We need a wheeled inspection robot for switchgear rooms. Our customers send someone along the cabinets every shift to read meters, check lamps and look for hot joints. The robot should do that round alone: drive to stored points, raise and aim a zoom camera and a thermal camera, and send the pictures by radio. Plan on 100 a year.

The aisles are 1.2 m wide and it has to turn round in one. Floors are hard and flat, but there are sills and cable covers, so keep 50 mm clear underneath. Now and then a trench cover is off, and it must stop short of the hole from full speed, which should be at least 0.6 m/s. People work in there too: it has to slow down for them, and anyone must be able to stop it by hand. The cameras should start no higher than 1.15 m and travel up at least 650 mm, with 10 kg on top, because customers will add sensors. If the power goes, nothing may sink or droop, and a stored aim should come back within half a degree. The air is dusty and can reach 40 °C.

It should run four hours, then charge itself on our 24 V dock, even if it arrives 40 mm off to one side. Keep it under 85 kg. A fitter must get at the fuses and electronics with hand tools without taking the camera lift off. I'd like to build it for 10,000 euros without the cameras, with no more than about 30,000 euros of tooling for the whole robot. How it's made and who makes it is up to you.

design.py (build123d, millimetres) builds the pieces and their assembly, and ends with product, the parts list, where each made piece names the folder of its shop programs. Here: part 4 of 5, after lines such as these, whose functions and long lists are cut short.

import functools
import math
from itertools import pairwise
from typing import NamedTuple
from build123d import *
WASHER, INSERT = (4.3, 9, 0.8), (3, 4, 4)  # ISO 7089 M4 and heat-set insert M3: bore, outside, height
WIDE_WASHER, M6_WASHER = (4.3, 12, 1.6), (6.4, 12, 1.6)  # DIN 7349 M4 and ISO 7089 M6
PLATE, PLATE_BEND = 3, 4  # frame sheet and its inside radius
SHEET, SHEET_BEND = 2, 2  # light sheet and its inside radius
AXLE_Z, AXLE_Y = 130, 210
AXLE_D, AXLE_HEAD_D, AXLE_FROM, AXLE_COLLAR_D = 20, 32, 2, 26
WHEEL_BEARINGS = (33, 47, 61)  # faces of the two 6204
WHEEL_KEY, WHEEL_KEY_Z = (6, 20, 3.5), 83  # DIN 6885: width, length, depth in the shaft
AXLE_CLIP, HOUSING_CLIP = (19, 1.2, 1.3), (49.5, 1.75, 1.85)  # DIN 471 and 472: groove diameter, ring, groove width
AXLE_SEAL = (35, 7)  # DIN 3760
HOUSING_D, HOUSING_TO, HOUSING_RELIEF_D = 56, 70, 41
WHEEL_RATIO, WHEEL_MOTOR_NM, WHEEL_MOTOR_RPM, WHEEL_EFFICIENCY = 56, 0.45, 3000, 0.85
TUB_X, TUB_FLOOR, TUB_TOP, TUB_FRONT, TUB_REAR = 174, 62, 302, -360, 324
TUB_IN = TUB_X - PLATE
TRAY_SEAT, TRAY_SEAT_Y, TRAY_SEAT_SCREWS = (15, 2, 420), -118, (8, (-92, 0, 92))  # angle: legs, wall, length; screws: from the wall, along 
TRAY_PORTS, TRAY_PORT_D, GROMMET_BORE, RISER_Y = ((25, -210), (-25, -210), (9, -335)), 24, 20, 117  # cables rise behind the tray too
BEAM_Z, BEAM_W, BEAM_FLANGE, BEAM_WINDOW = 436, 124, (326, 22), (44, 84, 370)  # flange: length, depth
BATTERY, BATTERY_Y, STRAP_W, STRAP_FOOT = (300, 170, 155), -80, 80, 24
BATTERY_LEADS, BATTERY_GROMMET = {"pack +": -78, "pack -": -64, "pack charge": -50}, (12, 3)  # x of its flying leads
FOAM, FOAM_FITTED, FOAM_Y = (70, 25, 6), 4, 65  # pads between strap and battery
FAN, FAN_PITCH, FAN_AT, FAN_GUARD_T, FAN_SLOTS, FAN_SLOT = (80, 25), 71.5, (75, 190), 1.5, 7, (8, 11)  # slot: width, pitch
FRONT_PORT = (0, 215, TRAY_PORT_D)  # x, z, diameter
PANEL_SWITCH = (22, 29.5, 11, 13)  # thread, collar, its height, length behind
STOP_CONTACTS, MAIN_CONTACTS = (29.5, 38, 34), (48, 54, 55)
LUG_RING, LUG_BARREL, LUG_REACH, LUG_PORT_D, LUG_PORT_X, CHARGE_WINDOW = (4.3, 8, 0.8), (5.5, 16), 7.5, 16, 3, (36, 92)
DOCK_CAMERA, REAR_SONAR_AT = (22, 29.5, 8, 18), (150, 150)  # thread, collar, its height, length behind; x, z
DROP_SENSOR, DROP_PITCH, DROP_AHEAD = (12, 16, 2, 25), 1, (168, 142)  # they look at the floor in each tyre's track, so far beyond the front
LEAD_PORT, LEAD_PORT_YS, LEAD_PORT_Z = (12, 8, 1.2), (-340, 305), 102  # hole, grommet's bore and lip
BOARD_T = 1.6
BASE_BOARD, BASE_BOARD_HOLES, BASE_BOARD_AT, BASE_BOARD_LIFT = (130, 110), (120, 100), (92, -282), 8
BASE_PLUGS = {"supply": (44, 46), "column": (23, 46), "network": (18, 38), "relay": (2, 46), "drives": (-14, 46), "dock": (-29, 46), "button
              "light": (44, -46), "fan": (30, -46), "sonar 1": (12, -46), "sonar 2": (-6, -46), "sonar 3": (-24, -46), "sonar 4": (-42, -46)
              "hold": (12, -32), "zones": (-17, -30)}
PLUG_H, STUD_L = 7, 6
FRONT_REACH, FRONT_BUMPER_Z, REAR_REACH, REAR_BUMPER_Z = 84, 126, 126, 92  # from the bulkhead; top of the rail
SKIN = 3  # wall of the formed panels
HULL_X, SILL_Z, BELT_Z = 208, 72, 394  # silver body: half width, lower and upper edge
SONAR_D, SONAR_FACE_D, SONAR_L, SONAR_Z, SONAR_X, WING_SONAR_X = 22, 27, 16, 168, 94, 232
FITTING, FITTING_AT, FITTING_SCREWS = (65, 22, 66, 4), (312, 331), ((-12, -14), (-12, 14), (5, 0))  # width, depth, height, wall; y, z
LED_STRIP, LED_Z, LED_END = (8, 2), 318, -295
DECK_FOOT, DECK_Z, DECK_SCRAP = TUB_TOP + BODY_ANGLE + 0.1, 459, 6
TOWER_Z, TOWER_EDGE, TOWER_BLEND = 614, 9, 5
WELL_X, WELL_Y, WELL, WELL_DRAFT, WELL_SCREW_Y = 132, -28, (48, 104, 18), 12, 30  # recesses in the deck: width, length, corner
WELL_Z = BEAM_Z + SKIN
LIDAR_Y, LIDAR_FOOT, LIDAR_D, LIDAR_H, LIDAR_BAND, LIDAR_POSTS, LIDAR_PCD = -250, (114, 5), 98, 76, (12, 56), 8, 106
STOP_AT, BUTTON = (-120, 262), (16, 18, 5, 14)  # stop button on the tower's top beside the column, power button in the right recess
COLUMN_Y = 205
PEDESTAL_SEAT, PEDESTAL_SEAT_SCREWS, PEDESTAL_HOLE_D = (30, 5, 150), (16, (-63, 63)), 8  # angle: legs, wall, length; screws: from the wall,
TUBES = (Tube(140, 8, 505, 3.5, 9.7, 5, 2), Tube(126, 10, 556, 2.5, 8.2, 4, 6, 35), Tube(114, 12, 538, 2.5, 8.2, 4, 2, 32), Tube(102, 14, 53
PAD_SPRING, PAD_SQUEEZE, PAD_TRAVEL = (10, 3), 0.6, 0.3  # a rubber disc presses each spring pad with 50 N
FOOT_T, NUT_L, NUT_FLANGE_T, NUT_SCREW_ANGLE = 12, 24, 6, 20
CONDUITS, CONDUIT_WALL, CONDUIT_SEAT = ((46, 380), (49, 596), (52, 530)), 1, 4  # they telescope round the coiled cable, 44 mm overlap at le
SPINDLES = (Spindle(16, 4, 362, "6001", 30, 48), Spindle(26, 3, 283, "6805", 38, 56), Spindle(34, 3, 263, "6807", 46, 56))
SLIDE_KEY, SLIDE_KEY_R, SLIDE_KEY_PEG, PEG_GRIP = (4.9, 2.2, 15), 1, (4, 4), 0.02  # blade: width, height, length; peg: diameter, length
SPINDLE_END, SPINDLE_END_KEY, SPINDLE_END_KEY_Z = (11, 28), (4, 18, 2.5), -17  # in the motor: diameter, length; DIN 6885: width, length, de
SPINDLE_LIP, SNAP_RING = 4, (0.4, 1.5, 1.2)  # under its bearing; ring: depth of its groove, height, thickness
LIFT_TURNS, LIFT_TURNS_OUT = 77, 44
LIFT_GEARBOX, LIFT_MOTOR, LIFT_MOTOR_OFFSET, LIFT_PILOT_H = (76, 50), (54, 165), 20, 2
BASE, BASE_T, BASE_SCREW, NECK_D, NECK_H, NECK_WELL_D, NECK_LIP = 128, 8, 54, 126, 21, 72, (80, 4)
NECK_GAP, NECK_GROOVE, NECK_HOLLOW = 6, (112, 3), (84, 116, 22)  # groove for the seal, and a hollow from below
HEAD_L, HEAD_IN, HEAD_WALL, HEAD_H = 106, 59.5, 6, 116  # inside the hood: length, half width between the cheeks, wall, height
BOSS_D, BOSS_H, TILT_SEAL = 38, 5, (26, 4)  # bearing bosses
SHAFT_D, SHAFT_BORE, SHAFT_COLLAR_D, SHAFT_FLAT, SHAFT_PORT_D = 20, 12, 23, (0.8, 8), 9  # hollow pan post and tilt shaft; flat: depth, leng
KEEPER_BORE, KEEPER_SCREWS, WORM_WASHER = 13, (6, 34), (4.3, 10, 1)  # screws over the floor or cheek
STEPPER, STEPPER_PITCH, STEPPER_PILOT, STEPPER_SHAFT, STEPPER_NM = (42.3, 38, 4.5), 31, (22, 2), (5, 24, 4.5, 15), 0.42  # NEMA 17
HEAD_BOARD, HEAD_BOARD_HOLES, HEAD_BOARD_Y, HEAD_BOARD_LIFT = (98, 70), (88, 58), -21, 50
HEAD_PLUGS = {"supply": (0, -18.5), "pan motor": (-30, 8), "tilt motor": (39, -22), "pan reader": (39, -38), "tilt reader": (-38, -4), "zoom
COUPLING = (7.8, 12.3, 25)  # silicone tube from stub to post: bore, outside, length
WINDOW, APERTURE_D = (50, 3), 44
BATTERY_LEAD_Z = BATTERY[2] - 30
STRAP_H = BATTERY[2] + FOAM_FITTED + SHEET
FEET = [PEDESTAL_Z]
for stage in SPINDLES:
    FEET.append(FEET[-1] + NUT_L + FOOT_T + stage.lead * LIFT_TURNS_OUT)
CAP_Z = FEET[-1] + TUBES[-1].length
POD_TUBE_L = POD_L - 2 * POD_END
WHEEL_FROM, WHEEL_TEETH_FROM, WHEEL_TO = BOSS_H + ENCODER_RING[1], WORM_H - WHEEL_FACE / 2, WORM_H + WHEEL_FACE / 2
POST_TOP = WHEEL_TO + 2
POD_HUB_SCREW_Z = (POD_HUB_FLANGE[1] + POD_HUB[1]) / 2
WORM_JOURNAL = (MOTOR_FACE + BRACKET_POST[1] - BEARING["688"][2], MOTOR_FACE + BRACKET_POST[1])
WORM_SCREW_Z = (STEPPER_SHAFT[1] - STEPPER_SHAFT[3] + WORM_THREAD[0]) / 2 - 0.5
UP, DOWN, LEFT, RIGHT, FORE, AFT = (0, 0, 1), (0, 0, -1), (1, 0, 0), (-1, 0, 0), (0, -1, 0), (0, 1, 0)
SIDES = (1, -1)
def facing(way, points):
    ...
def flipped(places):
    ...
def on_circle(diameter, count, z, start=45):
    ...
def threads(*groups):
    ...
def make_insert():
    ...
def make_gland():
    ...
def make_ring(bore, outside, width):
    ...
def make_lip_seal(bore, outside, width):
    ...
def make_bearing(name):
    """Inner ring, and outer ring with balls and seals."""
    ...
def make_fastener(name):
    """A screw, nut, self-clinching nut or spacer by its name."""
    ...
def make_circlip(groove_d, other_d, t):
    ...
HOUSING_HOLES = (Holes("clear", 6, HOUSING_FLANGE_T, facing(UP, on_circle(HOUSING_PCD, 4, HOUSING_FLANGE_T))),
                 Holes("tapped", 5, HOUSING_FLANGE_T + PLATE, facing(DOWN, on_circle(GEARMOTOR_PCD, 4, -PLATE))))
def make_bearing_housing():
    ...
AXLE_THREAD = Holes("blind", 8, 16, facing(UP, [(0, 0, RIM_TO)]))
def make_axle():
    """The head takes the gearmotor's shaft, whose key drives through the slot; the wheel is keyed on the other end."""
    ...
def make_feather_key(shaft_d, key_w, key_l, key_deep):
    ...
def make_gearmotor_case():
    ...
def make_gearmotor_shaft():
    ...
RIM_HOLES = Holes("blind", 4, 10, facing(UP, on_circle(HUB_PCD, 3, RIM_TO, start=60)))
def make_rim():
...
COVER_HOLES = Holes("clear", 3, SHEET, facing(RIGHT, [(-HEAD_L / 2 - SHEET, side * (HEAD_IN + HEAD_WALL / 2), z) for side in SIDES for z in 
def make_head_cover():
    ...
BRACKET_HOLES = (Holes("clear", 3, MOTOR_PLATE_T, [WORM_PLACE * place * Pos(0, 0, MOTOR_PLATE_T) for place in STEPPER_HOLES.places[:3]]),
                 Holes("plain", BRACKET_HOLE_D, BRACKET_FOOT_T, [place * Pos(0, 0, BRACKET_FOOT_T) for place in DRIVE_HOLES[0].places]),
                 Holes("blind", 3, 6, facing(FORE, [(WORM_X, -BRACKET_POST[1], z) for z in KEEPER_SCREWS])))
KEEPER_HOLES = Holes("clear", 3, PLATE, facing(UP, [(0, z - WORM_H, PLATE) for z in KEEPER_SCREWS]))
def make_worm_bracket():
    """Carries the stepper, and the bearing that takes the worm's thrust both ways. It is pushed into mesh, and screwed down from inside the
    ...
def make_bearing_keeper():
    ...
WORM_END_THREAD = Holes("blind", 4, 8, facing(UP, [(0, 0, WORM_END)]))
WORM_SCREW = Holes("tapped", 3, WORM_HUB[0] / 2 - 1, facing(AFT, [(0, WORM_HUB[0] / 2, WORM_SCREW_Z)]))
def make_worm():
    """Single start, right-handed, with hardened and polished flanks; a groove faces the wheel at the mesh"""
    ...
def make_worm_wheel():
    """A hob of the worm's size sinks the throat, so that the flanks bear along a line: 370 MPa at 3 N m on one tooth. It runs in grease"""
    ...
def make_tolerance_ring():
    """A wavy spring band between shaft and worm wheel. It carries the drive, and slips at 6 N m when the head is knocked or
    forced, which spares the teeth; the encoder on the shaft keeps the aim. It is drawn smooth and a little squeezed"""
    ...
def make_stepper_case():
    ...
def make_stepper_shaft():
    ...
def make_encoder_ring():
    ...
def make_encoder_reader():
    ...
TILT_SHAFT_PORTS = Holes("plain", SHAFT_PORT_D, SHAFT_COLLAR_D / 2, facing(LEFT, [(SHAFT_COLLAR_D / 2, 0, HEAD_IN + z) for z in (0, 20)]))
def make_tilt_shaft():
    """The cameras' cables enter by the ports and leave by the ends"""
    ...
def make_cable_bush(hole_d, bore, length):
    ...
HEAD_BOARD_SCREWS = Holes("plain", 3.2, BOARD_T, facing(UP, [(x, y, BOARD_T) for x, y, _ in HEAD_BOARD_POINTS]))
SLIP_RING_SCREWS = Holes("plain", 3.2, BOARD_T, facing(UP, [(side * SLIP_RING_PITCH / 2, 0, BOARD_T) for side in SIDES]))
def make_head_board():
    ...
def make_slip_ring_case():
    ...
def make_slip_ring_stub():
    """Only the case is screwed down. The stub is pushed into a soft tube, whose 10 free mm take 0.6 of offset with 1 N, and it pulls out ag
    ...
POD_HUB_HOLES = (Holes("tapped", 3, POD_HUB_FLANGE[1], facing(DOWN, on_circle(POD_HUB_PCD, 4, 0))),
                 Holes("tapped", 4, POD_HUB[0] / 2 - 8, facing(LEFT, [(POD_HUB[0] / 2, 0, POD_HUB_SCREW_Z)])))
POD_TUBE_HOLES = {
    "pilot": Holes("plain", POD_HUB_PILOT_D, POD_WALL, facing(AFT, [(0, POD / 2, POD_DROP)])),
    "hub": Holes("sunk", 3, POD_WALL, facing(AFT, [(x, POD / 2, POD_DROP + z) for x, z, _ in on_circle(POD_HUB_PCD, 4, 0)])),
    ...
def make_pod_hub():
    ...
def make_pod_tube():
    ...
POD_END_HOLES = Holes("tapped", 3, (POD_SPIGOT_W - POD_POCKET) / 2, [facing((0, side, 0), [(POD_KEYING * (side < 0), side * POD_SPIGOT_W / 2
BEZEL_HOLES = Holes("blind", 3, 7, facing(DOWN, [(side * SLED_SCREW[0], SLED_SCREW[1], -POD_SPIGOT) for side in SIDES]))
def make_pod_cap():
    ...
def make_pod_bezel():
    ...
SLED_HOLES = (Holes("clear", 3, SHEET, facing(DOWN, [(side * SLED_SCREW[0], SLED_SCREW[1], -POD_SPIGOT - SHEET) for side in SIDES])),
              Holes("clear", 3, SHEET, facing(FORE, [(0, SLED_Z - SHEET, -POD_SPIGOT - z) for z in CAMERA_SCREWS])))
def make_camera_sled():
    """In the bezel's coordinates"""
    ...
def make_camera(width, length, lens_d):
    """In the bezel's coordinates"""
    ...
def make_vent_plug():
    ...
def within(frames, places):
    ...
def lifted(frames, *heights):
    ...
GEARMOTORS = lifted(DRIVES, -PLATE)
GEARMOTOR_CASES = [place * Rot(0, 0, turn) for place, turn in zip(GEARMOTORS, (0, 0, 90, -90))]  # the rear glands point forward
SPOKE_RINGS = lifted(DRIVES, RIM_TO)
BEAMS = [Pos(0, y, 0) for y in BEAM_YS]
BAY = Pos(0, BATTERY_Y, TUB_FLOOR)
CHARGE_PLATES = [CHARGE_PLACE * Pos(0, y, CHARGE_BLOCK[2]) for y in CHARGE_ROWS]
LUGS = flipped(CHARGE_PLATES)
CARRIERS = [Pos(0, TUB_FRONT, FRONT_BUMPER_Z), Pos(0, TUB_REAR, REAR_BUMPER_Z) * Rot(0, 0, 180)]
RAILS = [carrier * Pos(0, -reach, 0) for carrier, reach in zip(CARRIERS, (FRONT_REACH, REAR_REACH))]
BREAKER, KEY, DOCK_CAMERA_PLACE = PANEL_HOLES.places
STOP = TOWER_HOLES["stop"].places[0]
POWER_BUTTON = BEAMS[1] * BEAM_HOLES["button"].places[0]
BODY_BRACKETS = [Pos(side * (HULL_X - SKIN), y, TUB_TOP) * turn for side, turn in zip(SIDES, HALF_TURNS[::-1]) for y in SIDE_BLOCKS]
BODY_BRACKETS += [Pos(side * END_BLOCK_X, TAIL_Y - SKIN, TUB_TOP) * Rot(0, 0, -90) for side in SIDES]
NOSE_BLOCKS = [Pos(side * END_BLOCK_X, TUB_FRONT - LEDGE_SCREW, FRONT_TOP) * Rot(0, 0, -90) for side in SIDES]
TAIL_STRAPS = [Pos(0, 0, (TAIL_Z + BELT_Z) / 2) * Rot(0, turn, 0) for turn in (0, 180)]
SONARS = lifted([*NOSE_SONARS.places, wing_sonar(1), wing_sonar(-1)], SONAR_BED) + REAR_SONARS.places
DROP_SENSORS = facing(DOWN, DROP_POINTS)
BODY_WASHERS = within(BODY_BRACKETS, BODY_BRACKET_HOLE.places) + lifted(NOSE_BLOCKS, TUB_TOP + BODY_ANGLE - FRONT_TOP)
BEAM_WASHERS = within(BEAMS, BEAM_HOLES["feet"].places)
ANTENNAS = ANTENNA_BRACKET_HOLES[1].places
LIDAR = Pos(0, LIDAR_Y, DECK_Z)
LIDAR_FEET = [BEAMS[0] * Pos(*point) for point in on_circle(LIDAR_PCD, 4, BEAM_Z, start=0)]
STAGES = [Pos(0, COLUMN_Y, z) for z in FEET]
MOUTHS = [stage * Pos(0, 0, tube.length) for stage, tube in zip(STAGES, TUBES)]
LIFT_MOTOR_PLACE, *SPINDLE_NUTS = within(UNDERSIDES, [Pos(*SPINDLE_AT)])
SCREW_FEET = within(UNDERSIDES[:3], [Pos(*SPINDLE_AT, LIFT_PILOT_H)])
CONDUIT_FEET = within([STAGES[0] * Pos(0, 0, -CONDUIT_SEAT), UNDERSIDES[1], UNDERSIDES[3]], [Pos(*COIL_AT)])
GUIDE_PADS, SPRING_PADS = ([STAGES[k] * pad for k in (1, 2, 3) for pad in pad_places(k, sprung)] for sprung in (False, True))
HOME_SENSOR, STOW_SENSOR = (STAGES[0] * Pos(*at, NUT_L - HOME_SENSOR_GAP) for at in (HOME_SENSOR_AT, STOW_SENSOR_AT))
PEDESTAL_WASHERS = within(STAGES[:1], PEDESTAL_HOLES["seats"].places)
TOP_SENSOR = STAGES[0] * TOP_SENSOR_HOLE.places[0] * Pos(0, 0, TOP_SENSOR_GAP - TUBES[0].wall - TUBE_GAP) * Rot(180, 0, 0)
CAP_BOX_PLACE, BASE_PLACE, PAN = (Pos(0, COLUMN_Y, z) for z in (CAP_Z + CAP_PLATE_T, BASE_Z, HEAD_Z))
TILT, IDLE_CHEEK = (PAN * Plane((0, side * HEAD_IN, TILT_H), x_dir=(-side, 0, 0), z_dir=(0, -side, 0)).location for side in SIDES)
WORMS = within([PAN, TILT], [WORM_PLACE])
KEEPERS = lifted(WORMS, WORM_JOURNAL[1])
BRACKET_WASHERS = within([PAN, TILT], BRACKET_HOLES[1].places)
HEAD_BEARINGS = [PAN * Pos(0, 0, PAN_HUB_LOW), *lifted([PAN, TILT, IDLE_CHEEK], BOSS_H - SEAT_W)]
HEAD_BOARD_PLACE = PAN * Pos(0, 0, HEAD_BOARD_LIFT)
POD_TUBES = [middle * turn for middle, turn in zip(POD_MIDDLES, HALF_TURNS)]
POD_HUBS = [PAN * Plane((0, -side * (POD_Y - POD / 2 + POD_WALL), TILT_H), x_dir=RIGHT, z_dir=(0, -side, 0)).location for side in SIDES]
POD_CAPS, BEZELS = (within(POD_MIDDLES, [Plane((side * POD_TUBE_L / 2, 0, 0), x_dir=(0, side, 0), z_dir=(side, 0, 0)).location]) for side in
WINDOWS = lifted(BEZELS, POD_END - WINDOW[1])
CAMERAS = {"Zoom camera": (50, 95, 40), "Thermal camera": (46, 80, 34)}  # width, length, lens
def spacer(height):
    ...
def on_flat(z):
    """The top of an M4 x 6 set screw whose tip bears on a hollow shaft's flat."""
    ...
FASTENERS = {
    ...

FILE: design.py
    "Charge block screw": ("ISO7380 M4x16", within([CHARGE_PLACE], CHARGE_BLOCK_HOLES[0].places)),
    "Charge plate screw": ("ISO10642 M3x10", within(CHARGE_PLATES, CHARGE_PLATE_HOLES[1].places)),
    "Terminal screw": ("ISO10642 M4x10", within(CHARGE_PLATES, CHARGE_PLATE_HOLES[0].places)),
    "Terminal nut": ("ISO4032 M4", lifted(LUGS, LUG_RING[2])),
    "Carrier screw": ("ISO4762 M5x10", within(CARRIERS, carrier_holes(FRONT_REACH)[1].places)),
    "Rail screw": ("ISO10642 M5x16", within(RAILS, RAIL_HOLES[0].places)),
    "Pedestal screw": ("ISO4762 M6x25", lifted(PEDESTAL_WASHERS, M6_WASHER[2])),
    "Tray screw": ("ISO4762 M4x12", lifted(TRAY_HOLES[0].places, WASHER[2])),
    "Beam screw": ("ISO4762 M4x10", lifted(BEAM_WASHERS, WASHER[2])),
    "Arm screw": ("ISO7380 M4x10", facing(DOWN, [(x, y, TUB_FLOOR - PLATE) for x, y in ARM_SCREW_POINTS])),
    "Drop sensor nut": ("ISO4035 M12x1", flipped(lifted(DROP_SENSORS, -PLATE))),
    "Unit screw": ("ISO4762 M3x6", UNIT_SCREWS),
    "Base board spacer": (spacer(BASE_BOARD_LIFT), BOARD_FEET),
    "Base board screw": ("ISO4762 M3x6", within([BASE_BOARD_PLACE], BASE_BOARD_SCREWS.places)),
    "Body screw": ("ISO4762 M4x12", lifted(BODY_WASHERS[:-2], WIDE_WASHER[2])),
    "Nose screw": ("ISO4762 M4x60", lifted(BODY_WASHERS[-2:], WIDE_WASHER[2])),
    "Fitting screw": ("ISO10642 M3x6", side_holes(1)[0].places + side_holes(-1)[0].places + ANTENNA_SCREWS.places),
    "Antenna nut": ("ISO4035 M12", flipped(lifted(ANTENNAS, -PLATE))),
    "Lidar spacer": (spacer(DECK_Z - SKIN - BEAM_Z), LIDAR_FEET),
    "Lidar nut": ("ISO4032 M3", flipped(lifted(LIDAR_FEET, -SHEET))),
    "Lidar screw": ("ISO4762 M3x16", within([LIDAR], LIDAR_HOLES.places)),
    "Handle screw": ("ISO4762 M4x16", lifted(DECK_HOLES["wells"].places[:2], BLOCK_SEAT)),
    "Deck screw": ("ISO7380 M4x8", DECK_HOLES["wells"].places[2:]),
    "Seam screw": ("ISO10642 M3x8", SEAM_SCREWS),
    "Tower bracket screw": ("ISO4762 M4x8", within(within(STAGES[:1], TOWER_BRACKETS), TOWER_BRACKET_HOLES[0].places)),
    "Tower screw": ("ISO7380 M4x8", TOWER_HOLES["brackets"].places),
    "Sensor nut": ("ISO4035 M8x1", within(STAGES[:1], PEDESTAL_HOLES["sensor"].places + TOP_SENSOR_HOLE.places)),
    "Column screw": ("ISO4762 M5x25", within(STAGES[:1], PEDESTAL_HOLES["tube"].places)),
    "Lift motor screw": ("ISO4762 M5x16", within([LIFT_MOTOR_PLACE], LIFT_MOTOR_HOLES.places)),
    "Foot screw": ("ISO4762 M4x25", [STAGES[k] * place for k in (1, 2, 3) for place in foot_holes(k)[0].places]),
    "Flange screw": ("ISO4762 M4x16", [SPINDLE_NUTS[k] * place for k in range(3) for place in nut_holes(k).places]),
    "Mouth screw": ("ISO10642 M3x16", [MOUTHS[k] * place for k in range(3) for place in mouth_holes(k).places]),
    "Cap plate screw": ("ISO4762 M5x20", within(MOUTHS[3:], CAP_PLATE_HOLES[0].places)),
    "Cap box screw": ("ISO4762 M4x16", within(MOUTHS[3:], CAP_PLATE_HOLES[1].places)),
    "Base screw": ("ISO4762 M5x10", within([CAP_BOX_PLACE], CAP_BOX_HOLES[1].places)),
    "Post screw": ("ISO4762 M4x12", within([BASE_PLACE], HEAD_BASE_HOLES[1].places)),
    "Pan hub screw": ("ISO4762 M4x10", within([PAN], PAN_HUB_HOLES.places)),
    "Cheek screw": ("ISO4762 M3x12", within([PAN], HEAD_FLOOR_HOLES["cheeks"].places)),
    "Hood screw": ("ISO7380 M3x8", within([PAN], HOOD_HOLES.places + COVER_HOLES.places)),
    "Bracket screw": ("ISO4762 M4x10", lifted(BRACKET_WASHERS, WASHER[2])),
    "Stepper screw": ("ISO7380 M3x8", within([PAN, TILT], BRACKET_HOLES[0].places)),
    "Reader screw": ("ISO4762 M3x16", within([PAN, TILT], READER_HOLES.places)),
    "Worm set screw": ("ISO4026 M3x4", within(WORMS, facing(AFT, [(0, STEPPER_SHAFT[2] - STEPPER_SHAFT[0] / 2 + 4, WORM_SCREW_Z)]))),
    "Worm end screw": ("ISO7380 M4x8", lifted(KEEPERS, WORM_WASHER[2])),
    "Keeper screw": ("ISO7380 M3x8", within(KEEPERS, KEEPER_HOLES.places)),
    "Hub set screw": ("ISO4026 M4x6", within(POD_HUBS, on_flat(POD_HUB_SCREW_Z))),
    "Head board spacer": (spacer(HEAD_BOARD_LIFT), within([PAN], HEAD_FLOOR_HOLES["board"].places)),
    "Head board screw": ("ISO4762 M3x6", within([HEAD_BOARD_PLACE], HEAD_BOARD_SCREWS.places + SLIP_RING_SCREWS.places)),
    "Pod hub screw": ("ISO10642 M3x8", within(POD_TUBES, POD_TUBE_HOLES["hub"].places)),
    "Pod end screw": ("ISO10642 M3x8", within(POD_TUBES, POD_TUBE_HOLES["ends"].places)),
    "Earth screw": ("ISO7380 M3x6", within(POD_TUBES, POD_TUBE_HOLES["earth"].places)),
    "Sled screw": ("ISO4762 M3x8", within(BEZELS, SLED_HOLES[0].places)),
    "Camera screw": ("ISO4762 M3x6", within(BEZELS, SLED_HOLES[1].places)),
}


def placed(piece, places):
    return [place * piece for place in places]


def fasteners(name):
    return placed(make_fastener(FASTENERS[name][0]), FASTENERS[name][1])


# ================================================================ words for the product's lists
def copies(name, count=None, run=0):
    """The copies of a fastener, or that run of count copies of a piece."""
    count = count or len(FASTENERS[name][1])
    return [f"{name}-{run * count + k + 1}" for k in range(count)]


def put(way, travel, *names, **words):
    return {"put": list(names), "from": [round(v, 5) + 0 for v in way], "travel": travel, **words}


def axis_of(place):
    return Plane(place).z_dir


def fasten(name, count=None, run=0):
    """Steps that bring those fasteners in along their axes."""
    ways, (_, places) = {}, FASTENERS[name]
    for copy in copies(name, count, run):
        ways.setdefault(tuple(round(v, 5) + 0 for v in axis_of(places[int(copy.split("-")[-1]) - 1])), []).append(copy)
    return [put(way, 30, *names) for way, names in ways.items()]


def fasten_in_channel(name, count, run):
    """The same for screws that are brought up into a channel first."""
    way = axis_of(FASTENERS[name][1][run * count])
    return {"put": copies(name, count, run), "path": [list(way * 30), [0, 0, -40]]}


def fasten_under_stage(name, run):
    """The same for four screws that are brought in from the side, between two plates of the column."""
    outward = [Vector(place.position.X, place.position.Y - COLUMN_Y).normalized() * TUBES[0].across for place in FASTENERS[name][1][4 * run:]]
    return [{"put": [copy], "path": [[0, 0, -30], [round(v, 1) for v in way]]} for copy, way in zip(copies(name, 4, run), outward)]


def group(name, first, *steps):
    return {"group": name, "steps": [{"put": first if isinstance(first, list) else [first]}, *steps]}


def joined(kind, host, *names):
    return [[name, host, kind] for name in names]


def rings(name, k=1):
    return f"{name} inner ring-{k}", f"{name} outer ring-{k}"


def made(name, material, finish, *holes, folder=None, **words):
    return {name: {"folder": folder or name.lower().replace(" ", "_"), "material": material, "finish": finish, **({"threads": threads(*holes)} if threads(*holes) else {}), **words}}


def bought(name, what, material, finish, grams, *holes, **words):
    return {name: {"bought": what, "material": material, "finish": finish, "grams": grams, **({"threads": threads(*holes)} if holes else {}), **words}}


def thread(male, d, pitch, low, high):
    return {"male": male, "d": d, "pitch": pitch, "from": [0, 0, low], "to": [0, 0, high]}


def point(place, *local):
    return tuple((place * Pos(*local or (0, 0, 0))).position)


def socket(name, terminal, side=0):
    return point(unit_places(name)[side], *terminal_points(name)[terminal])


def plug(name):
    return point(BASE_BOARD_PLACE, *BASE_PLUGS[name], BOARD_T + PLUG_H)


def head_plug(name):
    return (*HEAD_PLUGS[name], HEAD_BOARD_LIFT + BOARD_T + PLUG_H)


def route(body, d, corners):
    """Points and directions along a line of corners that are rounded to three and a half diameters."""
    corners = [Vector(corner) for corner in corners]
    legs = [b - a for a, b in pairwise(corners)]
    spots = [(corners[0], legs[0])]
    for k, (before, after) in enumerate(pairwise(legs)):
        room = min(before.length * (0.49 if k else 0.95), after.length * (0.49 if k + 2 < len(legs) else 0.95))
        back = min(max(3.5 * d * math.tan(math.radians(before.get_angle(after)) / 2), d), room)
        spots += [(corners[k + 1] - before.normalized() * back, before), (corners[k + 1] + after.normalized() * back, after)]
    return [[body, [round(v, 2) + 0 for v in spot], [round(v, 4) + 0 for v in way.normalized()]] for spot, way in [*spots, (corners[-1], legs[-1])]]


def cable(d, colour, *routes):
    return {"d": d, "finish": f"{colour} rubber", "through": [spot for body, corners in routes for spot in route(body, d, corners)]}


def over(level, start, end):
    """Two runs, each from its terminal, that rise to one level and meet there."""
    start, end = ([run] if isinstance(run, tuple) else run for run in (start, end))
    return [*start, (*start[-1][:2], level), (*end[-1][:2], level), *end[::-1]]


def wire(d, colour, level, start, end):
    return cable(d, colour, ("chassis", over(level, start, end)))


def in_head(corners):
    return [point(PAN, *corner) for corner in corners]


def to_riser(x, *run):
    return [*run, (x, RISER_Y, run[-1][2])]


def behind(place, *depths, off=0):
    """Points along a lead that leaves a panel's part straight backward."""
    return [tuple(Vector(point(place, 0, 0, -depth)) + (off, 0, 0)) for depth in depths]


def pack_lead(name):
    return to_riser(BATTERY_LEADS[name], point(BAY, BATTERY_LEADS[name], BATTERY[1] / 2 + BATTERY_GROMMET[1], BATTERY_LEAD_Z))


def lug_lead(k, x, y):
    """From a charge plate's lug, across behind the column."""
    end = point(LUGS[k], LUG_REACH, 0, LUG_BARREL[1])
    return [end, (end[0], y, end[2]), (x, y, end[2])]


def to_front_port(k, *run):
    """The k-th of seven leads that rise side by side through the tray's front port."""
    x, y, _ = ([(0, 0, 0)] + on_circle(GROMMET_BORE / 2 + 1, 6, 0))[k]
    return [*run, (TRAY_PORTS[2][0] + x, TRAY_PORTS[2][1] + y, run[-1][2])]


def drop_lead(k):
    """From a drop sensor past the tyre, and in through the tub's wall; the front pair goes on to the tray's ports, the rear pair along the wall past the column."""
    (x, y, _), side = DROP_POINTS[k], SIDES[k % 2]
    outside, inside = (point(TUB_HOLES["leads"].places[k], 0, 0, out) for out in (14, -22))
    run = [*behind(DROP_SENSORS[k], DROP_SENSOR[3]), (x, y, LEAD_PORT_Z), (outside[0], y, LEAD_PORT_Z), outside]
    if k < 2:
        return [*run, inside, (TRAY_PORTS[k][0], TRAY_PORTS[k][1] - 7, 2 * AXLE_Z - TUB_FLOOR)]
    x, y = side * (TUB_IN - 10), inside[1]
    return [*run, (x, y, LEAD_PORT_Z), (x, y, TUB_TOP - 20), (x, RISER_Y, TUB_TOP - 20)]


def sonar_lead(k):
    x, z, _ = on_circle(GROMMET_BORE / 2 + 2, 4, 0)[(0, 1, 3, 2)[k]]
    back, side = [point(SONARS[k], 0, 0, -SONAR_L - more) for more in (0, 13)], SIDES[k % 2]
    corner = [(side * (TUB_X - 10), TUB_FRONT - 16, FRONT_PORT[1] + z)] if k > 1 else [(back[1][0], back[1][1], FRONT_PORT[1] + z)]
    return to_front_port(k + 1, *back, *corner, (x, corner[0][1], FRONT_PORT[1] + z), (x, TUB_FRONT + 5, FRONT_PORT[1] + z))


if __name__ == "__main__":
    wheel_bearing, head_bearing, worm_bearing = (make_bearing(name) for name in ("6204", "6804", "688"))
    lift_bearings = [make_bearing(spindle.bearing) for spindle in SPINDLES]
    switch_nut = make_ring(PANEL_SWITCH[0], 29, 6)
    assembly = Compound(children=[
        make_tub(),  # Tub-1
        make_front_bulkhead(),  # Front bulkhead-1
        make_rear_bulkhead(),  # Rear bulkhead-1
        make_tray(),  # Tray-1
        *placed(make_seat(TRAY_SEAT, TRAY_SEAT_HOLES), TRAY_SEATS),  # Tray seat
        *placed(make_seat(PEDESTAL_SEAT, PEDESTAL_SEAT_HOLES), PEDESTAL_SEATS),  # Pedestal seat
        *placed(make_ring(*WASHER), TRAY_HOLES[0].places),  # Tray washer
        *placed(make_ring(*WASHER), BEAM_WASHERS),  # Beam washer
        *placed(make_ring(*M6_WASHER), PEDESTAL_WASHERS),  # Pedestal washer
        *placed(make_deck_beam(), BEAMS),  # Deck beam
        BAY * make_battery_hatch(),  # Battery hatch-1
        BAY * make_battery(),  # Battery-1
        BAY * make_battery_strap(),  # Battery strap-1
        *placed(make_foam_pad(), [BAY * Pos(0, side * FOAM_Y, STRAP_H - SHEET) for side in SIDES]),  # Foam pad

        FAN_PLACE * make_fan(),  # Fan-1
        FAN_PLACE * Pos(0, 0, FAN[1]) * make_fan_guard(),  # Fan guard-1
        FAN_PLACE * Pos(0, 0, -PLATE) * Rot(180, 0, 0) * make_fan_filter(),  # Fan filter-1
        *placed(make_grommet(PLATE, *LEAD_PORT), TUB_HOLES["leads"].places),  # Lead grommet
        *placed(make_grommet(PLATE), TRAY_HOLES[1].places + facing(FORE, [(FRONT_PORT[0], TUB_FRONT, FRONT_PORT[1])])),  # Grommet
        BEAMS[0] * Pos(0, 0, BEAM_Z) * make_grommet(SHEET),  # Beam grommet-1
        SPEAKER_PLACE * make_speaker(),  # Speaker-1
        CHARGE_PLACE * make_charge_block(),  # Charge block-1
        *placed(make_charge_plate(), CHARGE_PLATES),  # Charge plate
        *placed(make_ring_lug(), LUGS),  # Ring lug
        BREAKER * make_main_switch(),  # Main switch-1
        BREAKER * Pos(0, 0, -PLATE - 6) * switch_nut,  # Main switch nut-1
        BREAKER * Pos(0, 0, -PANEL_SWITCH[3]) * make_contact_block(*MAIN_CONTACTS),  # Main switch contacts-1
        KEY * make_key_switch(),  # Key switch-1
        KEY * Pos(0, 0, -PLATE - 6) * switch_nut,  # Key switch nut-1
        KEY * Pos(0, 0, -PANEL_SWITCH[3]) * make_contact_block(*STOP_CONTACTS),  # Key switch contacts-1
        DOCK_CAMERA_PLACE * make_panel_body(*DOCK_CAMERA),  # Dock camera-1
        DOCK_CAMERA_PLACE * Pos(0, 0, -PLATE - 6) * switch_nut,  # Dock camera nut-1
        *placed(make_panel_body(*DROP_SENSOR), DROP_SENSORS),  # Drop sensor
        *placed(make_sensor_arm(), ARMS),  # Sensor arm
        *placed(make_unit("Computer"), unit_places("Computer")),  # Computer
        *placed(make_unit("Router"), unit_places("Router")),  # Router
        *placed(make_unit("Converter"), unit_places("Converter")),  # Converter
        *placed(make_unit("Contactor"), unit_places("Contactor")),  # Contactor
        *placed(make_unit("Fuse block"), unit_places("Fuse block")),  # Fuse block
        *placed(make_unit("Safety relay"), unit_places("Safety relay")),  # Safety relay
        *placed(make_unit("Safety input module"), unit_places("Safety input module")),  # Safety input module
        *placed(make_unit("Lift driver"), unit_places("Lift driver")),  # Lift driver
        *placed(make_unit("Wheel driver"), unit_places("Wheel driver")),  # Wheel driver
        *placed(make_unit("Battery connector"), unit_places("Battery connector")),  # Battery connector
        BASE_BOARD_PLACE * make_base_board(),  # Base board-1
        CARRIERS[0] * make_bumper_carrier(FRONT_REACH),  # Front carrier-1
        CARRIERS[1] * make_bumper_carrier(REAR_REACH),  # Rear carrier-1
        CARRIERS[0] * make_lead_sleeve(FRONT_REACH),  # Front lead sleeve-1
        CARRIERS[1] * make_lead_sleeve(REAR_REACH),  # Rear lead sleeve-1
        *placed(make_bumper_rail(), RAILS),  # Bumper rail
        *placed(make_safety_edge(), RAILS),  # Safety edge

        *placed(make_bearing_housing(), DRIVES),  # Bearing housing
        *placed(make_gearmotor_case(), GEARMOTOR_CASES),  # Gearmotor case
        *placed(make_gearmotor_shaft(), GEARMOTORS),  # Gearmotor shaft
        *placed(make_axle(), DRIVES),  # Axle
        *placed(wheel_bearing[0], lifted(DRIVES, *WHEEL_BEARINGS[:2])),  # Wheel bearing inner ring
        *placed(wheel_bearing[1], lifted(DRIVES, *WHEEL_BEARINGS[:2])),  # Wheel bearing outer ring
        *placed(make_circlip(AXLE_CLIP[0], 24.2, AXLE_CLIP[1]), lifted(DRIVES, WHEEL_BEARINGS[-1])),  # Axle circlip
        *placed(make_circlip(HOUSING_CLIP[0], 40.7, HOUSING_CLIP[1]), lifted(DRIVES, WHEEL_BEARINGS[0] - HOUSING_CLIP[1])),  # Housing circlip
        *placed(make_lip_seal(AXLE_D, *AXLE_SEAL), lifted(DRIVES, HOUSING_TO - AXLE_SEAL[1])),  # Axle seal
        *placed(make_feather_key(AXLE_D, *WHEEL_KEY), lifted(DRIVES, WHEEL_KEY_Z)),  # Wheel key
        *placed(make_rim(), DRIVES),  # Rim
        *placed(make_tyre(), DRIVES),  # Tyre
        *placed(make_spoke_ring(), SPOKE_RINGS),  # Spoke ring

        make_side_panel(1),  # Left panel-1
        make_side_panel(-1),  # Right panel-1
        make_nose(),  # Nose-1
        make_tail_panel(),  # Tail panel-1
        make_light_bar(),  # Light bar-1
        make_nose_strap(1),  # Left nose strap-1
        make_nose_strap(-1),  # Right nose strap-1
        make_seam_filler(1),  # Left seam filler-1
        make_seam_filler(-1),  # Right seam filler-1
        make_light_carrier(1),  # Left light carrier-1
        make_light_carrier(-1),  # Right light carrier-1
        make_led_strip(),  # LED strip-1
        *placed(make_tail_strap(), TAIL_STRAPS),  # Tail strap
        *placed(make_rear_fender(), within([Pos(0, AXLE_Y, 0)], HALF_TURNS)),  # Rear fender
        *placed(make_side_recess(), HALF_TURNS),  # Side recess
        *placed(make_body_bracket(), BODY_BRACKETS),  # Body bracket
        *placed(make_nose_block(), NOSE_BLOCKS),  # Nose block
        *placed(make_ring(*WIDE_WASHER), BODY_WASHERS),  # Body washer
        *placed(make_side_fitting(), [Pos(HULL_X, *FITTING_AT), Pos(-HULL_X, *FITTING_AT) * Rot(0, 180, 0)]),  # Side fitting
        make_antenna_bracket(),  # Antenna bracket-1
        *placed(make_antenna(), ANTENNAS),  # Antenna
        *placed(make_sonar(), SONARS),  # Ultrasonic sensor
        make_deck(),  # Deck-1
        make_tower(),  # Tower-1
        make_deck_lip(),  # Deck lip-1
        *placed(make_insert(), LIP_INSERTS),  # Lip insert
        *placed(make_tower_bracket(), within(STAGES[:1], TOWER_BRACKETS)),  # Tower bracket
        Pos(WELL_X, WELL_Y, WELL_Z) * make_deck_handle(),  # Deck handle-1
        LIDAR * make_lidar_housing(),  # Lidar housing-1
        LIDAR * Pos(0, 0, LIDAR_BAND[0]) * make_disc(LIDAR_WINDOW_D - 0.1, LIDAR_BAND[1] - LIDAR_BAND[0]),  # Lidar window-1
        STOP * make_stop_button(),  # Stop button-1
        STOP * Pos(0, 0, -SKIN - 6) * switch_nut,  # Stop button nut-1
        STOP * Pos(0, 0, -PANEL_SWITCH[3]) * make_contact_block(*STOP_CONTACTS),  # Stop button contacts-1
        POWER_BUTTON * make_panel_body(*BUTTON),  # Power button-1
        POWER_BUTTON * Pos(0, 0, -SHEET - 3) * make_ring(BUTTON[0], 22, 3),  # Power button nut-1
        Pos(0, COLUMN_Y, TOWER_Z) * make_column_collar(),  # Column collar-1

        STAGES[0] * make_pedestal(),  # Pedestal-1
        LIFT_MOTOR_PLACE * make_lift_motor_case(),  # Lift motor case-1
        LIFT_MOTOR_PLACE * make_lift_motor_output(),  # Lift motor output-1
        HOME_SENSOR * make_home_sensor(),  # Home sensor-1
        STOW_SENSOR * make_home_sensor(),  # Stow sensor-1
        TOP_SENSOR * make_home_sensor(),  # Top sensor-1
        *placed(make_gland(), [STAGES[0] * PEDESTAL_HOLES["gland"].places[0], MOUTHS[3] * CAP_PLATE_HOLES[2].places[0]]),  # Cable gland
        STAGES[0] * make_tube(0),  # Fixed tube-1
        STAGES[1] * make_tube(1),  # Lower tube-1
        STAGES[2] * make_tube(2),  # Middle tube-1
        STAGES[3] * make_tube(3),  # Upper tube-1
        MOUTHS[0] * make_mouth_ring(0),  # Fixed mouth ring-1
        MOUTHS[1] * make_mouth_ring(1),  # Lower mouth ring-1
        MOUTHS[2] * make_mouth_ring(2),  # Middle mouth ring-1
        *placed(make_guide_pad(False), GUIDE_PADS),  # Guide pad
        *placed(make_guide_pad(True), lifted(SPRING_PADS, PAD_TRAVEL)),  # Spring pad
        *placed(make_disc(*PAD_SPRING), SPRING_PADS),  # Pad rubber
        CONDUIT_FEET[0] * make_conduit(0),  # Fixed conduit-1
        CONDUIT_FEET[1] * make_conduit(1),  # Lower conduit-1
        CONDUIT_FEET[2] * make_conduit(2),  # Upper conduit-1
        STAGES[1] * make_foot_plate(1),  # Lower foot plate-1
        STAGES[2] * make_foot_plate(2),  # Middle foot plate-1
        STAGES[3] * make_foot_plate(3),  # Upper foot plate-1
        SCREW_FEET[0] * make_spindle(0),  # Fixed spindle-1
        SCREW_FEET[1] * make_spindle(1),  # Lower spindle-1
        SCREW_FEET[2] * make_spindle(2),  # Middle spindle-1
        SCREW_FEET[0] * Pos(0, 0, SPINDLE_END_KEY_Z) * make_feather_key(SPINDLE_END[0], *SPINDLE_END_KEY),  # Lift motor key-1
        *placed(make_slide_key(), [SCREW_FEET[k] * slide_key_place(k) for k in (1, 2)]),  # Slide key
        SPINDLE_NUTS[0] * make_spindle_nut(0),  # Lower spindle nut-1
        SPINDLE_NUTS[1] * make_spindle_nut(1),  # Middle spindle nut-1
        SPINDLE_NUTS[2] * make_spindle_nut(2),  # Upper spindle nut-1
        SCREW_FEET[0] * lift_bearings[0][0],  # Fixed bearing inner ring-1
        SCREW_FEET[0] * lift_bearings[0][1],  # Fixed bearing outer ring-1
        SCREW_FEET[1] * lift_bearings[1][0],  # Lower bearing inner ring-1
        SCREW_FEET[1] * lift_bearings[1][1],  # Lower bearing outer ring-1
        SCREW_FEET[2] * lift_bearings[2][0],  # Middle bearing inner ring-1
        SCREW_FEET[2] * lift_bearings[2][1],  # Middle bearing outer ring-1
        SCREW_FEET[0] * Pos(0, 0, -SNAP_RING[2]) * make_snap_ring(0),  # Fixed snap ring-1
        SCREW_FEET[1] * Pos(0, 0, -SNAP_RING[2]) * make_snap_ring(1),  # Lower snap ring-1
        SCREW_FEET[2] * Pos(0, 0, -SNAP_RING[2]) * make_snap_ring(2),  # Middle snap ring-1
        MOUTHS[3] * make_cap_plate(),  # Cap plate-1
        CAP_BOX_PLACE * make_cap_box(),  # Cap box-1

        BASE_PLACE * make_head_base(),  # Head base-1
        BASE_PLACE * Pos(0, 0, BASE_T + NECK_H - NECK_GROOVE[1]) * make_neck_seal(),  # Neck seal-1
        PAN * make_pan_post(),  # Pan post-1
        PAN * make_pan_hub(),  # Pan hub-1
        PAN * make_head_floor(),  # Head floor-1
        TILT * make_cheek(True),  # Drive cheek-1
        IDLE_CHEEK * make_cheek(False),  # Idle cheek-1
        PAN * make_head_hood(),  # Head hood-1
        PAN * make_head_cover(),  # Head cover-1
        *placed(head_bearing[0], HEAD_BEARINGS),  # Head bearing inner ring
        *placed(head_bearing[1], HEAD_BEARINGS),  # Head bearing outer ring
        *placed(make_lip_seal(SHAFT_D, *TILT_SEAL), lifted([TILT, IDLE_CHEEK], -HEAD_WALL)),  # Tilt seal
        TILT * make_tilt_shaft(),  # Tilt shaft-1
        *placed(make_worm_wheel(), [PAN, TILT]),  # Worm wheel
        *placed(make_tolerance_ring(), lifted([PAN, TILT], WHEEL_FROM)),  # Tolerance ring
        *placed(make_cable_bush(SHAFT_PORT_D, 7, 5), within([TILT], TILT_SHAFT_PORTS.places)),  # Port bush
        BASE_PLACE * Rot(180, 0, 0) * make_cable_bush(SHAFT_D, 10, 3.5),  # Neck bush-1
        *placed(make_encoder_ring(), [PAN, TILT]),  # Encoder ring
        *placed(make_encoder_reader(), [PAN, TILT]),  # Encoder reader
        *placed(make_worm_bracket(), [PAN, TILT]),  # Worm bracket
        *placed(make_ring(*WASHER), BRACKET_WASHERS),  # Bracket washer
        *placed(make_worm(), WORMS),  # Worm
        *placed(worm_bearing[0], lifted(WORMS, WORM_JOURNAL[0])),  # Worm bearing inner ring
        *placed(worm_bearing[1], lifted(WORMS, WORM_JOURNAL[0])),  # Worm bearing outer ring
        *placed(make_bearing_keeper(), KEEPERS),  # Bearing keeper
        *placed(make_ring(*WORM_WASHER), KEEPERS),  # Worm washer
        *placed(make_stepper_case(), WORMS),  # Stepper case
        *placed(make_stepper_shaft(), WORMS),  # Stepper shaft
        HEAD_BOARD_PLACE * make_head_board(),  # Head board-1
        PAN * make_slip_ring_case(),  # Slip ring case-1
        PAN * make_slip_ring_stub(),  # Slip ring stub-1
        PAN * Pos(0, 0, POST_TOP - COUPLING[2]) * make_ring(*COUPLING),  # Slip ring coupling-1
        *placed(make_pod_hub(), POD_HUBS),  # Pod hub
        *placed(make_pod_tube(), POD_TUBES),  # Pod tube
        *placed(make_pod_cap(), POD_CAPS),  # Pod cap
        *placed(make_pod_bezel(), BEZELS),  # Pod bezel
        *placed(make_vent_plug(), within(POD_TUBES, POD_TUBE_HOLES["vent"].places)),  # Vent plug
        *placed(make_camera_sled(), BEZELS),  # Camera sled
        BEZELS[0] * make_camera(*CAMERAS["Zoom camera"]),  # Zoom camera-1
        BEZELS[1] * make_camera(*CAMERAS["Thermal camera"]),  # Thermal camera-1
        WINDOWS[0] * make_disc(WINDOW[0] - 0.1, WINDOW[1]),  # Glass window-1
        WINDOWS[1] * make_disc(WINDOW[0] - 0.1, WINDOW[1]),  # Germanium window-1

        *fasteners("Motor screw"),  # Motor screw
        *fasteners("Housing nut"),  # Housing nut
        *fasteners("Housing screw"),  # Housing screw
        *fasteners("Axle screw"),  # Axle screw
        *fasteners("Spoke screw"),  # Spoke screw
        *fasteners("Floor nut"),  # Floor nut
        *fasteners("Strap nut"),  # Strap nut
        *fasteners("Wall nut"),  # Wall nut
        *fasteners("Ledge nut"),  # Ledge nut
        *fasteners("Carrier nut"),  # Carrier nut
        *fasteners("Rail nut"),  # Rail nut
        *fasteners("Tray nut"),  # Tray nut
        *fasteners("Pedestal nut"),  # Pedestal nut
        *fasteners("Arm nut"),  # Arm nut
        *fasteners("Arm screw"),  # Arm screw
        *fasteners("Drop sensor nut"),  # Drop sensor nut
        *fasteners("Leg nut"),  # Leg nut
        *fasteners("Deck nut"),  # Deck nut
        *fasteners("Strap screw"),  # Strap screw
        *fasteners("Hatch screw"),  # Hatch screw
        *fasteners("Fan screw"),  # Fan screw
        *fasteners("Speaker screw"),  # Speaker screw
        *fasteners("Charge block screw"),  # Charge block screw
        *fasteners("Charge plate screw"),  # Charge plate screw
        *fasteners("Terminal screw"),  # Terminal screw
        *fasteners("Terminal nut"),  # Terminal nut
        *fasteners("Carrier screw"),  # Carrier screw
        *fasteners("Rail screw"),  # Rail screw
        *fasteners("Pedestal screw"),  # Pedestal screw
        *fasteners("Tray screw"),  # Tray screw
        *fasteners("Beam screw"),  # Beam screw
        *fasteners("Unit screw"),  # Unit screw
        *fasteners("Base board spacer"),  # Base board spacer
        *fasteners("Base board screw"),  # Base board screw
        *fasteners("Body screw"),  # Body screw
        *fasteners("Nose screw"),  # Nose screw
        *fasteners("Fitting screw"),  # Fitting screw
        *fasteners("Antenna nut"),  # Antenna nut
        *fasteners("Lidar spacer"),  # Lidar spacer
        *fasteners("Lidar nut"),  # Lidar nut
        *fasteners("Lidar screw"),  # Lidar screw
        *fasteners("Handle screw"),  # Handle screw
        *fasteners("Deck screw"),  # Deck screw
        *fasteners("Seam screw"),  # Seam screw
        *fasteners("Tower bracket screw"),  # Tower bracket screw
        *fasteners("Tower screw"),  # Tower screw
        *fasteners("Sensor nut"),  # Sensor nut
        *fasteners("Column screw"),  # Column screw
        *fasteners("Lift motor screw"),  # Lift motor screw
        *fasteners("Foot screw"),  # Foot screw
        *fasteners("Flange screw"),  # Flange screw
        *fasteners("Mouth screw"),  # Mouth screw
        *fasteners("Cap plate screw"),  # Cap plate screw
        *fasteners("Cap box screw"),  # Cap box screw
        *fasteners("Base screw"),  # Base screw
        *fasteners("Post screw"),  # Post screw
        *fasteners("Pan hub screw"),  # Pan hub screw
        *fasteners("Cheek screw"),  # Cheek screw
        *fasteners("Hood screw"),  # Hood screw
        *fasteners("Bracket screw"),  # Bracket screw
        *fasteners("Stepper screw"),  # Stepper screw
        *fasteners("Reader screw"),  # Reader screw
        *fasteners("Worm set screw"),  # Worm set screw
        *fasteners("Worm end screw"),  # Worm end screw
        *fasteners("Keeper screw"),  # Keeper screw
        *fasteners("Hub set screw"),  # Hub set screw
        *fasteners("Head board spacer"),  # Head board spacer
        *fasteners("Head board screw"),  # Head board screw
        *fasteners("Pod hub screw"),  # Pod hub screw
        *fasteners("Pod end screw"),  # Pod end screw
        *fasteners("Earth screw"),  # Earth screw
        *fasteners("Sled screw"),  # Sled screw
        *fasteners("Camera screw"),  # Camera screw
    ])

    SHEET_AL, BAR_AL, TUBE_AL = "aluminium 5052-H32", "aluminium 6061-T6", "aluminium 6063-T6"
    BLACK, WHITE, SILVER, DARK, BRIGHT = "black paint", "white paint", "#b9bcc0 paint", "#2b2e36 paint", "aluminium"
    GEARMOTOR = "brushless planetary gear motor 24 V 140 W, 56:1, 54 rpm, 21 N m, with Hall sensors, encoder and spring brake"
    WORM_MOTOR = "worm gear motor 24 V 100 W, 200 rpm, 3.4 N m, 11 mm keyed hollow shaft, with Hall sensor"
    STEPPER_NAME = "hybrid stepper motor NEMA 17, 38 long, 1.5 A, 0.42 N m, with socket"
    STOP_NAME, BREAKER_NAME = "latching mushroom emergency stop switch, 22 mm panel mount, two NC contacts, 24 V 3 A", "rotary battery switch, 48 V DC 100 A, 22 mm central mount"
    KEY_NAME = "key switch, 22 mm panel mount, three positions, one with spring return, 24 V 6 A"
    DOCK_CAMERA_NAME = "wide-angle USB camera 5 V 1 W with infrared light, 22 mm panel mount"
    BUTTON_NAME, SLIP_RING = "stainless push button 16 mm, momentary, two poles, 24 V 3 A", "capsule slip ring, 18 ways, 24 V 2 A and 100 Mbit Ethernet"
    LIDAR_NAME = "lidar scanner 360 degrees, 25 m, 12 V 8 W, Ethernet, with two fields on switched outputs of their own, and a red status ring"
    TIERS, WAYS = ("Fixed", "Lower", "Middle", "Upper"), [axis_of(drive) for drive in DRIVES]
    SWITCH_THREAD, SWITCH_NUT_THREAD = [thread(True, PANEL_SWITCH[0], 1.5, -PANEL_SWITCH[3], 0)], [thread(False, PANEL_SWITCH[0], 1.5, 0, 6)]
    STAGE_BODIES = ("chassis", "lower stage", "middle stage", "upper stage")
    SLIDES = ("lift", "middle lift", "upper lift")
    STROKES = [[-spindle.lead * LIFT_TURNS_OUT, spindle.lead * (LIFT_TURNS - LIFT_TURNS_OUT)] for spindle in SPINDLES]
    HEAD_SHARE = sum(spindle.lead for spindle in SPINDLES) / SPINDLES[0].lead  # the head moves so many times as far as the lower stage
    BREAKER_DEEP, CONTACTS_DEEP = PANEL_SWITCH[3] + MAIN_CONTACTS[2], PANEL_SWITCH[3] + STOP_CONTACTS[2]
    CONDUIT_TIERS = ("Fixed", "Lower", "Upper")
    LED_LEAD = (HULL_X - SKIN - LED_INSET - LED_STRIP[1] / 2, LED_END, LED_Z + LED_STRIP[0] / 2)
    WHEEL_NM = WHEEL_EFFICIENCY * WHEEL_MOTOR_NM * WHEEL_RATIO
    LOW_PLUG = HEAD_BOARD_LIFT + BOARD_T + PLUG_H + 10

    def wheel_drive(k):
        """Bearings, axle and gearmotor are built into the housing on the bench; the unit is fitted and changed from outside."""
        n, out = k + 1, WAYS[k]
        return [group(f"axle {n}", f"Axle-{n}", put(out, 70, *rings("Wheel bearing", 2 * k + 1)), put(out, 60, *rings("Wheel bearing", 2 * k + 2)), put(out, 40, f"Axle circlip-{n}")),
                group(f"drive {n}", f"Bearing housing-{n}", put(-out, 110, f"@axle {n}"), put(-out, 50, f"Housing circlip-{n}"), put(out, 40, f"Axle seal-{n}"),
                      put(UP, 20, f"Wheel key-{n}"), put(-out, 50, f"Gearmotor case-{n}", f"Gearmotor shaft-{n}"), *fasten("Motor screw", 4, k)),
                put(out, 200, f"@drive {n}"), *fasten("Housing screw", 4, k)]

    def wheel(k):
        n, out = k + 1, WAYS[k]
        return [group(f"wheel {n}", f"Rim-{n}", put(out, 80, f"Tyre-{n}"), put(out, 20, f"Spoke ring-{n}"), *fasten("Spoke screw", 3, k)),
                put(out, 100, f"@wheel {n}"), *fasten("Axle screw", 1, k)]

    def screw_stage(k):
        """With no tube on and the spindles held still, the bare nut is spun down by hand onto a gauge, as many turns above its stop as the other two.
        So the stages are in step within a quarter turn. The plate follows, and its spindle's key enters its way in sight."""
        tier, way_in = TIERS[k], SPINDLES[k - 1].length - FEET[k] + FEET[k - 1] + 50
        keyed = [group(f"{tier.lower()} screw", f"{tier} spindle-1", {"put": [f"Slide key-{k}"], "path": [[-SLIDE_KEY_PEG[1] - 1, 0, 0], [0, 0, -30]]})] if k < 3 else []
        spindle = [put(UP, 30, f"@{tier.lower()} screw"), put(DOWN, 20, *rings(f"{tier} bearing")), put(DOWN, 20, f"{tier} snap ring-1")] if k < 3 else []
        conduit = [put(UP, 30, f"{tier} conduit-1")] if tier in CONDUIT_TIERS else []
        return [put(UP, way_in, f"{tier} spindle nut-1"), *keyed, group(f"{tier.lower()} foot", f"{tier} foot plate-1", *spindle, *conduit),
                put(UP, CONDUITS[1][1], f"@{tier.lower()} foot"), *fasten_under_stage("Flange screw", k - 1)]

    def column_tube(k):
        """The tubes are lowered over the screws, the narrowest first. Their foot screws are tightened last, when the pads have brought them into line."""
        tier, steps = TIERS[k], []
        for name, ways in (("Guide pad", (LEFT, AFT)), ("Pad rubber", (RIGHT, FORE)), ("Spring pad", (RIGHT, FORE))):
            steps += [put(way, 20, *copies(name, 4, 2 * (k - 1) + i)) for i, way in enumerate(ways)]
        return [group(f"{tier.lower()} tube", f"{tier} tube-1", *steps), put(UP, CAP_Z - FEET[k] + 10, f"@{tier.lower()} tube"), *fasten_under_stage("Foot screw", k - 1)]

    def worm_drive(k):
        """The worm is clamped in its bearing first. The stepper finds its place on the worm before its screws are tightened, and the set screw comes last, so that it takes no thrust."""
        n, way = k + 1, axis_of(WORMS[k])
        return group(f"worm drive {n}", f"Worm bracket-{n}", put(way, 20, *rings("Worm bearing", n)), put(way, 20, f"Bearing keeper-{n}"), *fasten("Keeper screw", 2, k),
                     put(-way, 60, f"Worm-{n}"), put(way, 20, f"Worm washer-{n}"), *fasten("Worm end screw", 1, k),
                     put(-way, 40, f"Stepper case-{n}", f"Stepper shaft-{n}"), *fasten("Stepper screw", 3, k), *fasten("Worm set screw", 1, k))

    def pod(k, camera, window):
        n, out = k + 1, axis_of(POD_HUBS[k])
        return [group(f"pod {n}", f"Pod tube-{n}", {"put": [f"Pod hub-{n}"], "path": [list(out * 6), [POD_TUBE_L, 0, 0]]}, *fasten("Pod hub screw", 4, k), put(out, 20, f"Vent plug-{n}"), *fasten("Earth screw", 1, k)),
                put(out, 40, f"@pod {n}"), *fasten("Hub set screw", 1, k),
                group(f"camera {n}", f"Pod bezel-{n}", put(RIGHT, 20, window), put(LEFT, 20, f"Camera sled-{n}"), *fasten("Sled screw", 2, k), put(LEFT, 110, camera), *fasten("Camera screw", 2, k)),
                put(RIGHT, 140, f"@camera {n}"), put(LEFT, 30, f"Pod cap-{n}"), *fasten("Pod end screw", 4, k)]

    product = {
        "name": "Switchgear room inspection robot",
        "yearly": 100,
        "pieces": {
            **made("Tub", SHEET_AL, BLACK),
            **made("Front bulkhead", SHEET_AL, BLACK, SPEAKER_THREADS),
            **made("Rear bulkhead", SHEET_AL, BLACK),
            **made("Tray", SHEET_AL, BRIGHT, *TRAY_HOLES),
            **made("Tray seat", TUBE_AL, BLACK),
            **made("Pedestal seat", TUBE_AL, BLACK),
            **made("Sensor arm", SHEET_AL, BLACK),
            **made("Deck beam", SHEET_AL, BRIGHT),
            **made("Battery strap", SHEET_AL, BRIGHT),
            **made("Battery hatch", SHEET_AL, BLACK),
            **made("Charge block", "phenolic laminate", "black plastic", *CHARGE_BLOCK_HOLES),
            **made("Charge plate", "copper", "nickel"),
            **made("Base board", "FR4", "green plastic"),
            **made("Front carrier", SHEET_AL, BLACK),
            **made("Rear carrier", SHEET_AL, BLACK),
            **made("Bumper rail", BAR_AL, BLACK),
            **made("Bearing housing", BAR_AL, BLACK, *HOUSING_HOLES),
            **made("Axle", "steel C45", "blackened steel", AXLE_THREAD),
            **made("Rim", "aluminium A356", BLACK, RIM_HOLES),
            **made("Spoke ring", SHEET_AL, BRIGHT),
            **made("Left panel", "ABS", SILVER),
            **made("Right panel", "ABS", SILVER),
            **made("Nose", "ABS", SILVER),
            **made("Tail panel", "ABS", SILVER),
            **made("Light bar", "acrylic", "white plastic"),
            **made("Left nose strap", "ABS", "black plastic"),
            **made("Right nose strap", "ABS", "black plastic"),
            **made("Left light carrier", "ABS", "white plastic"),
            **made("Right light carrier", "ABS", "white plastic"),
            **made("Tail strap", "ABS", SILVER),
            **made("Rear fender", "ABS", DARK),
            **made("Side recess", "ABS", "black plastic"),
            **made("Body bracket", TUBE_AL, BRIGHT),
            **made("Nose block", "ABS", "grey plastic"),
            **made("Side fitting", TUBE_AL, BRIGHT, FITTING_HOLES),
            **made("Antenna bracket", SHEET_AL, BRIGHT, *ANTENNA_BRACKET_HOLES),
            **made("Deck", "ABS", DARK),
            **made("Tower", "ABS", DARK),
            **made("Deck lip", "PETG", "grey plastic"),
            **made("Tower bracket", TUBE_AL, BRIGHT, *TOWER_BRACKET_HOLES),
            **made("Deck handle", "ABS", "#e8641e plastic"),
            **made("Column collar", "ABS", "#2b2e36 plastic"),
            **made("Pedestal", BAR_AL, BRIGHT, *PEDESTAL_HOLES.values()),
            **{name: piece for k, tier in enumerate(TIERS) for name, piece in made(f"{tier} tube", TUBE_AL, BRIGHT, *tube_holes(k)).items()},
            **{name: piece for tier in TIERS[:3] for name, piece in made(f"{tier} mouth ring", BAR_AL, BRIGHT).items()},
            **{name: piece for k in (1, 2, 3) for name, piece in made(f"{TIERS[k]} foot plate", BAR_AL, BRIGHT, *foot_holes(k)).items()},
            **made("Guide pad", "acetal (POM)", "white plastic"),
            **made("Spring pad", "acetal (POM)", "black plastic"),
            **{name: piece for k, spindle in enumerate(SPINDLES) for name, piece in {
                **made(f"{TIERS[k]} spindle", "steel C45", "bright steel", threads=[thread(True, spindle.d, spindle.lead, *spindle_thread(k))]),
                **made(f"{TIERS[k + 1]} spindle nut", "phosphor bronze", "bronze", threads=[thread(False, spindle.d, spindle.lead, -NUT_L, LIFT_PILOT_H - SPINDLE_LIP - 1)])}.items()},
            **made("Slide key", "phosphor bronze", "bronze"),
            **made("Cap plate", BAR_AL, BRIGHT, *CAP_PLATE_HOLES),
            **made("Cap box", BAR_AL, BRIGHT, *CAP_BOX_HOLES),
            **made("Head base", BAR_AL, WHITE, *HEAD_BASE_HOLES),
            **made("Pan post", "stainless steel 303", "stainless steel", POST_HOLES),
            **made("Pan hub", BAR_AL, BRIGHT),
            **made("Head floor", BAR_AL, WHITE, *HEAD_FLOOR_HOLES.values(), *DRIVE_HOLES),
            **made("Drive cheek", BAR_AL, WHITE, *cheek_holes(True)),
            **made("Idle cheek", BAR_AL, WHITE, *cheek_holes(False)),
            **made("Head hood", SHEET_AL, WHITE),
            **made("Head cover", SHEET_AL, WHITE),
            **made("Tilt shaft", "stainless steel 303", "stainless steel"),
            **made("Worm wheel", "phosphor bronze", "bronze"),
            **made("Worm", "steel C45", "bright steel", WORM_SCREW, WORM_END_THREAD),
            **made("Worm bracket", BAR_AL, BRIGHT, *BRACKET_HOLES),
            **made("Bearing keeper", SHEET_AL, BRIGHT),
            **made("Head board", "FR4", "green plastic"),
            **made("Pod hub", BAR_AL, BRIGHT, *POD_HUB_HOLES),
            **made("Pod tube", TUBE_AL, WHITE, POD_TUBE_HOLES["earth"]),
            **made("Pod cap", BAR_AL, WHITE, POD_END_HOLES),
            **made("Pod bezel", BAR_AL, WHITE, POD_END_HOLES, BEZEL_HOLES),
            **made("Camera sled", SHEET_AL, BRIGHT),

            **bought("Battery", "LiFePO4 battery pack 24 V 30 Ah, 90 A, with protection board, thermistor, 80 A fuse, a charge lead behind a blocking diode and a 15 A fuse, flying leads", "ABS", "black plastic", 7500),
            **bought("Foam pad", "self-adhesive EPDM foam pad 70 x 25 x 6", "foam EPDM", "black rubber", 1.5),
            **bought("Fan", "axial fan 80 x 80 x 25, 12 V 2 W", "PBT-GF30", "black plastic", 75),
            **bought("Fan guard", "finger guard 80 x 80", "steel", "zinc steel", 28),
            **bought("Fan filter", "fan filter 80 x 80, washable mat in a self-adhesive slide-in frame", "foam", "black plastic", 18),
            **bought("Lead grommet", "rubber grommet, blind, for a 12 mm hole, 12 x 8, 3 mm panel", "rubber", "black rubber", 1, flexible=True),  # the lead pierces its skin, which isn't drawn
            **bought("Body washer", "thick wide washer DIN 7349, 4.3 x 12 x 1.6", "steel", "zinc steel", 1.2),
            **{name: piece for hand in ("Left", "Right") for name, piece in bought(f"{hand} seam filler", "two-part methacrylate resin, gap-filling and sandable", "resin", SILVER, 1).items()},
            **bought("Grommet", "cable grommet for a 24 mm hole in 3 mm sheet, bore 20", "rubber", "black rubber", 2),
            **bought("Beam grommet", "cable grommet for a 24 mm hole in 2 mm sheet, bore 20", "rubber", "black rubber", 2),
            **{name: piece for end, grams in (("Front", 1.4), ("Rear", 2)) for name, piece in bought(f"{end} lead sleeve", "nylon tube 6 x 4.4, cut to length", "PA6", "black plastic", grams).items()},
            **bought("Speaker", "loudspeaker 66 x 66 x 28, 8 ohm, 5 W", "steel", "blackened steel", 110),
            **bought("Main switch", BREAKER_NAME, "PA6", "black plastic", 22, threads=SWITCH_THREAD),
            **bought("Main switch nut", BREAKER_NAME, "PA6", "grey plastic", 4, threads=SWITCH_NUT_THREAD),
            **bought("Main switch contacts", BREAKER_NAME, "PA6", "grey plastic", 150),
            **bought("Key switch", KEY_NAME, "zinc", "nickel", 45, threads=SWITCH_THREAD),
            **bought("Key switch nut", KEY_NAME, "PA6", "grey plastic", 4, threads=SWITCH_NUT_THREAD),
            **bought("Key switch contacts", KEY_NAME, "PA6", "grey plastic", 35),
            **bought("Dock camera", DOCK_CAMERA_NAME, "aluminium", "black paint", 25, threads=[thread(True, DOCK_CAMERA[0], 1.5, -DOCK_CAMERA[3], 0)]),
            **bought("Dock camera nut", DOCK_CAMERA_NAME, "PA6", "grey plastic", 4, threads=SWITCH_NUT_THREAD),
            **bought("Drop sensor", "optical floor sensor M12 x 1, 10 to 36 V 20 mA, 10 ms, output on while a floor lies within 80 mm", "ABS", "black plastic", 5, threads=[thread(True, DROP_SENSOR[0], DROP_PITCH, -DROP_SENSOR[3], 0)]),
            **bought("Ring lug", "crimp ring terminal M4 for 4 mm2, tinned, right-angled", "copper", "nickel", 2),
            **bought("Battery connector", "keyed battery connector with its plug, two poles 100 A and two poles 20 A", "PC", "grey plastic", 90),
            **bought("Computer", "fanless navigation computer 12 V 25 W, with inertial unit and audio amplifier", "aluminium", "dark grey paint", 900),
            **bought("Router", "industrial Wi-Fi router 12 V 5 W, four Ethernet ports, two antenna sockets", "steel", "dark grey paint", 200),
            **bought("Converter", "DC-DC converter 24 V (18 to 36) to 12 V 10 A, with outlets fused 5 A and 2 A", "aluminium", BRIGHT, 220),
            **bought("Contactor", "DC contactor 100 A, coil 24 V (18 to 36), with mirror contact", "PA6", "black plastic", 250),
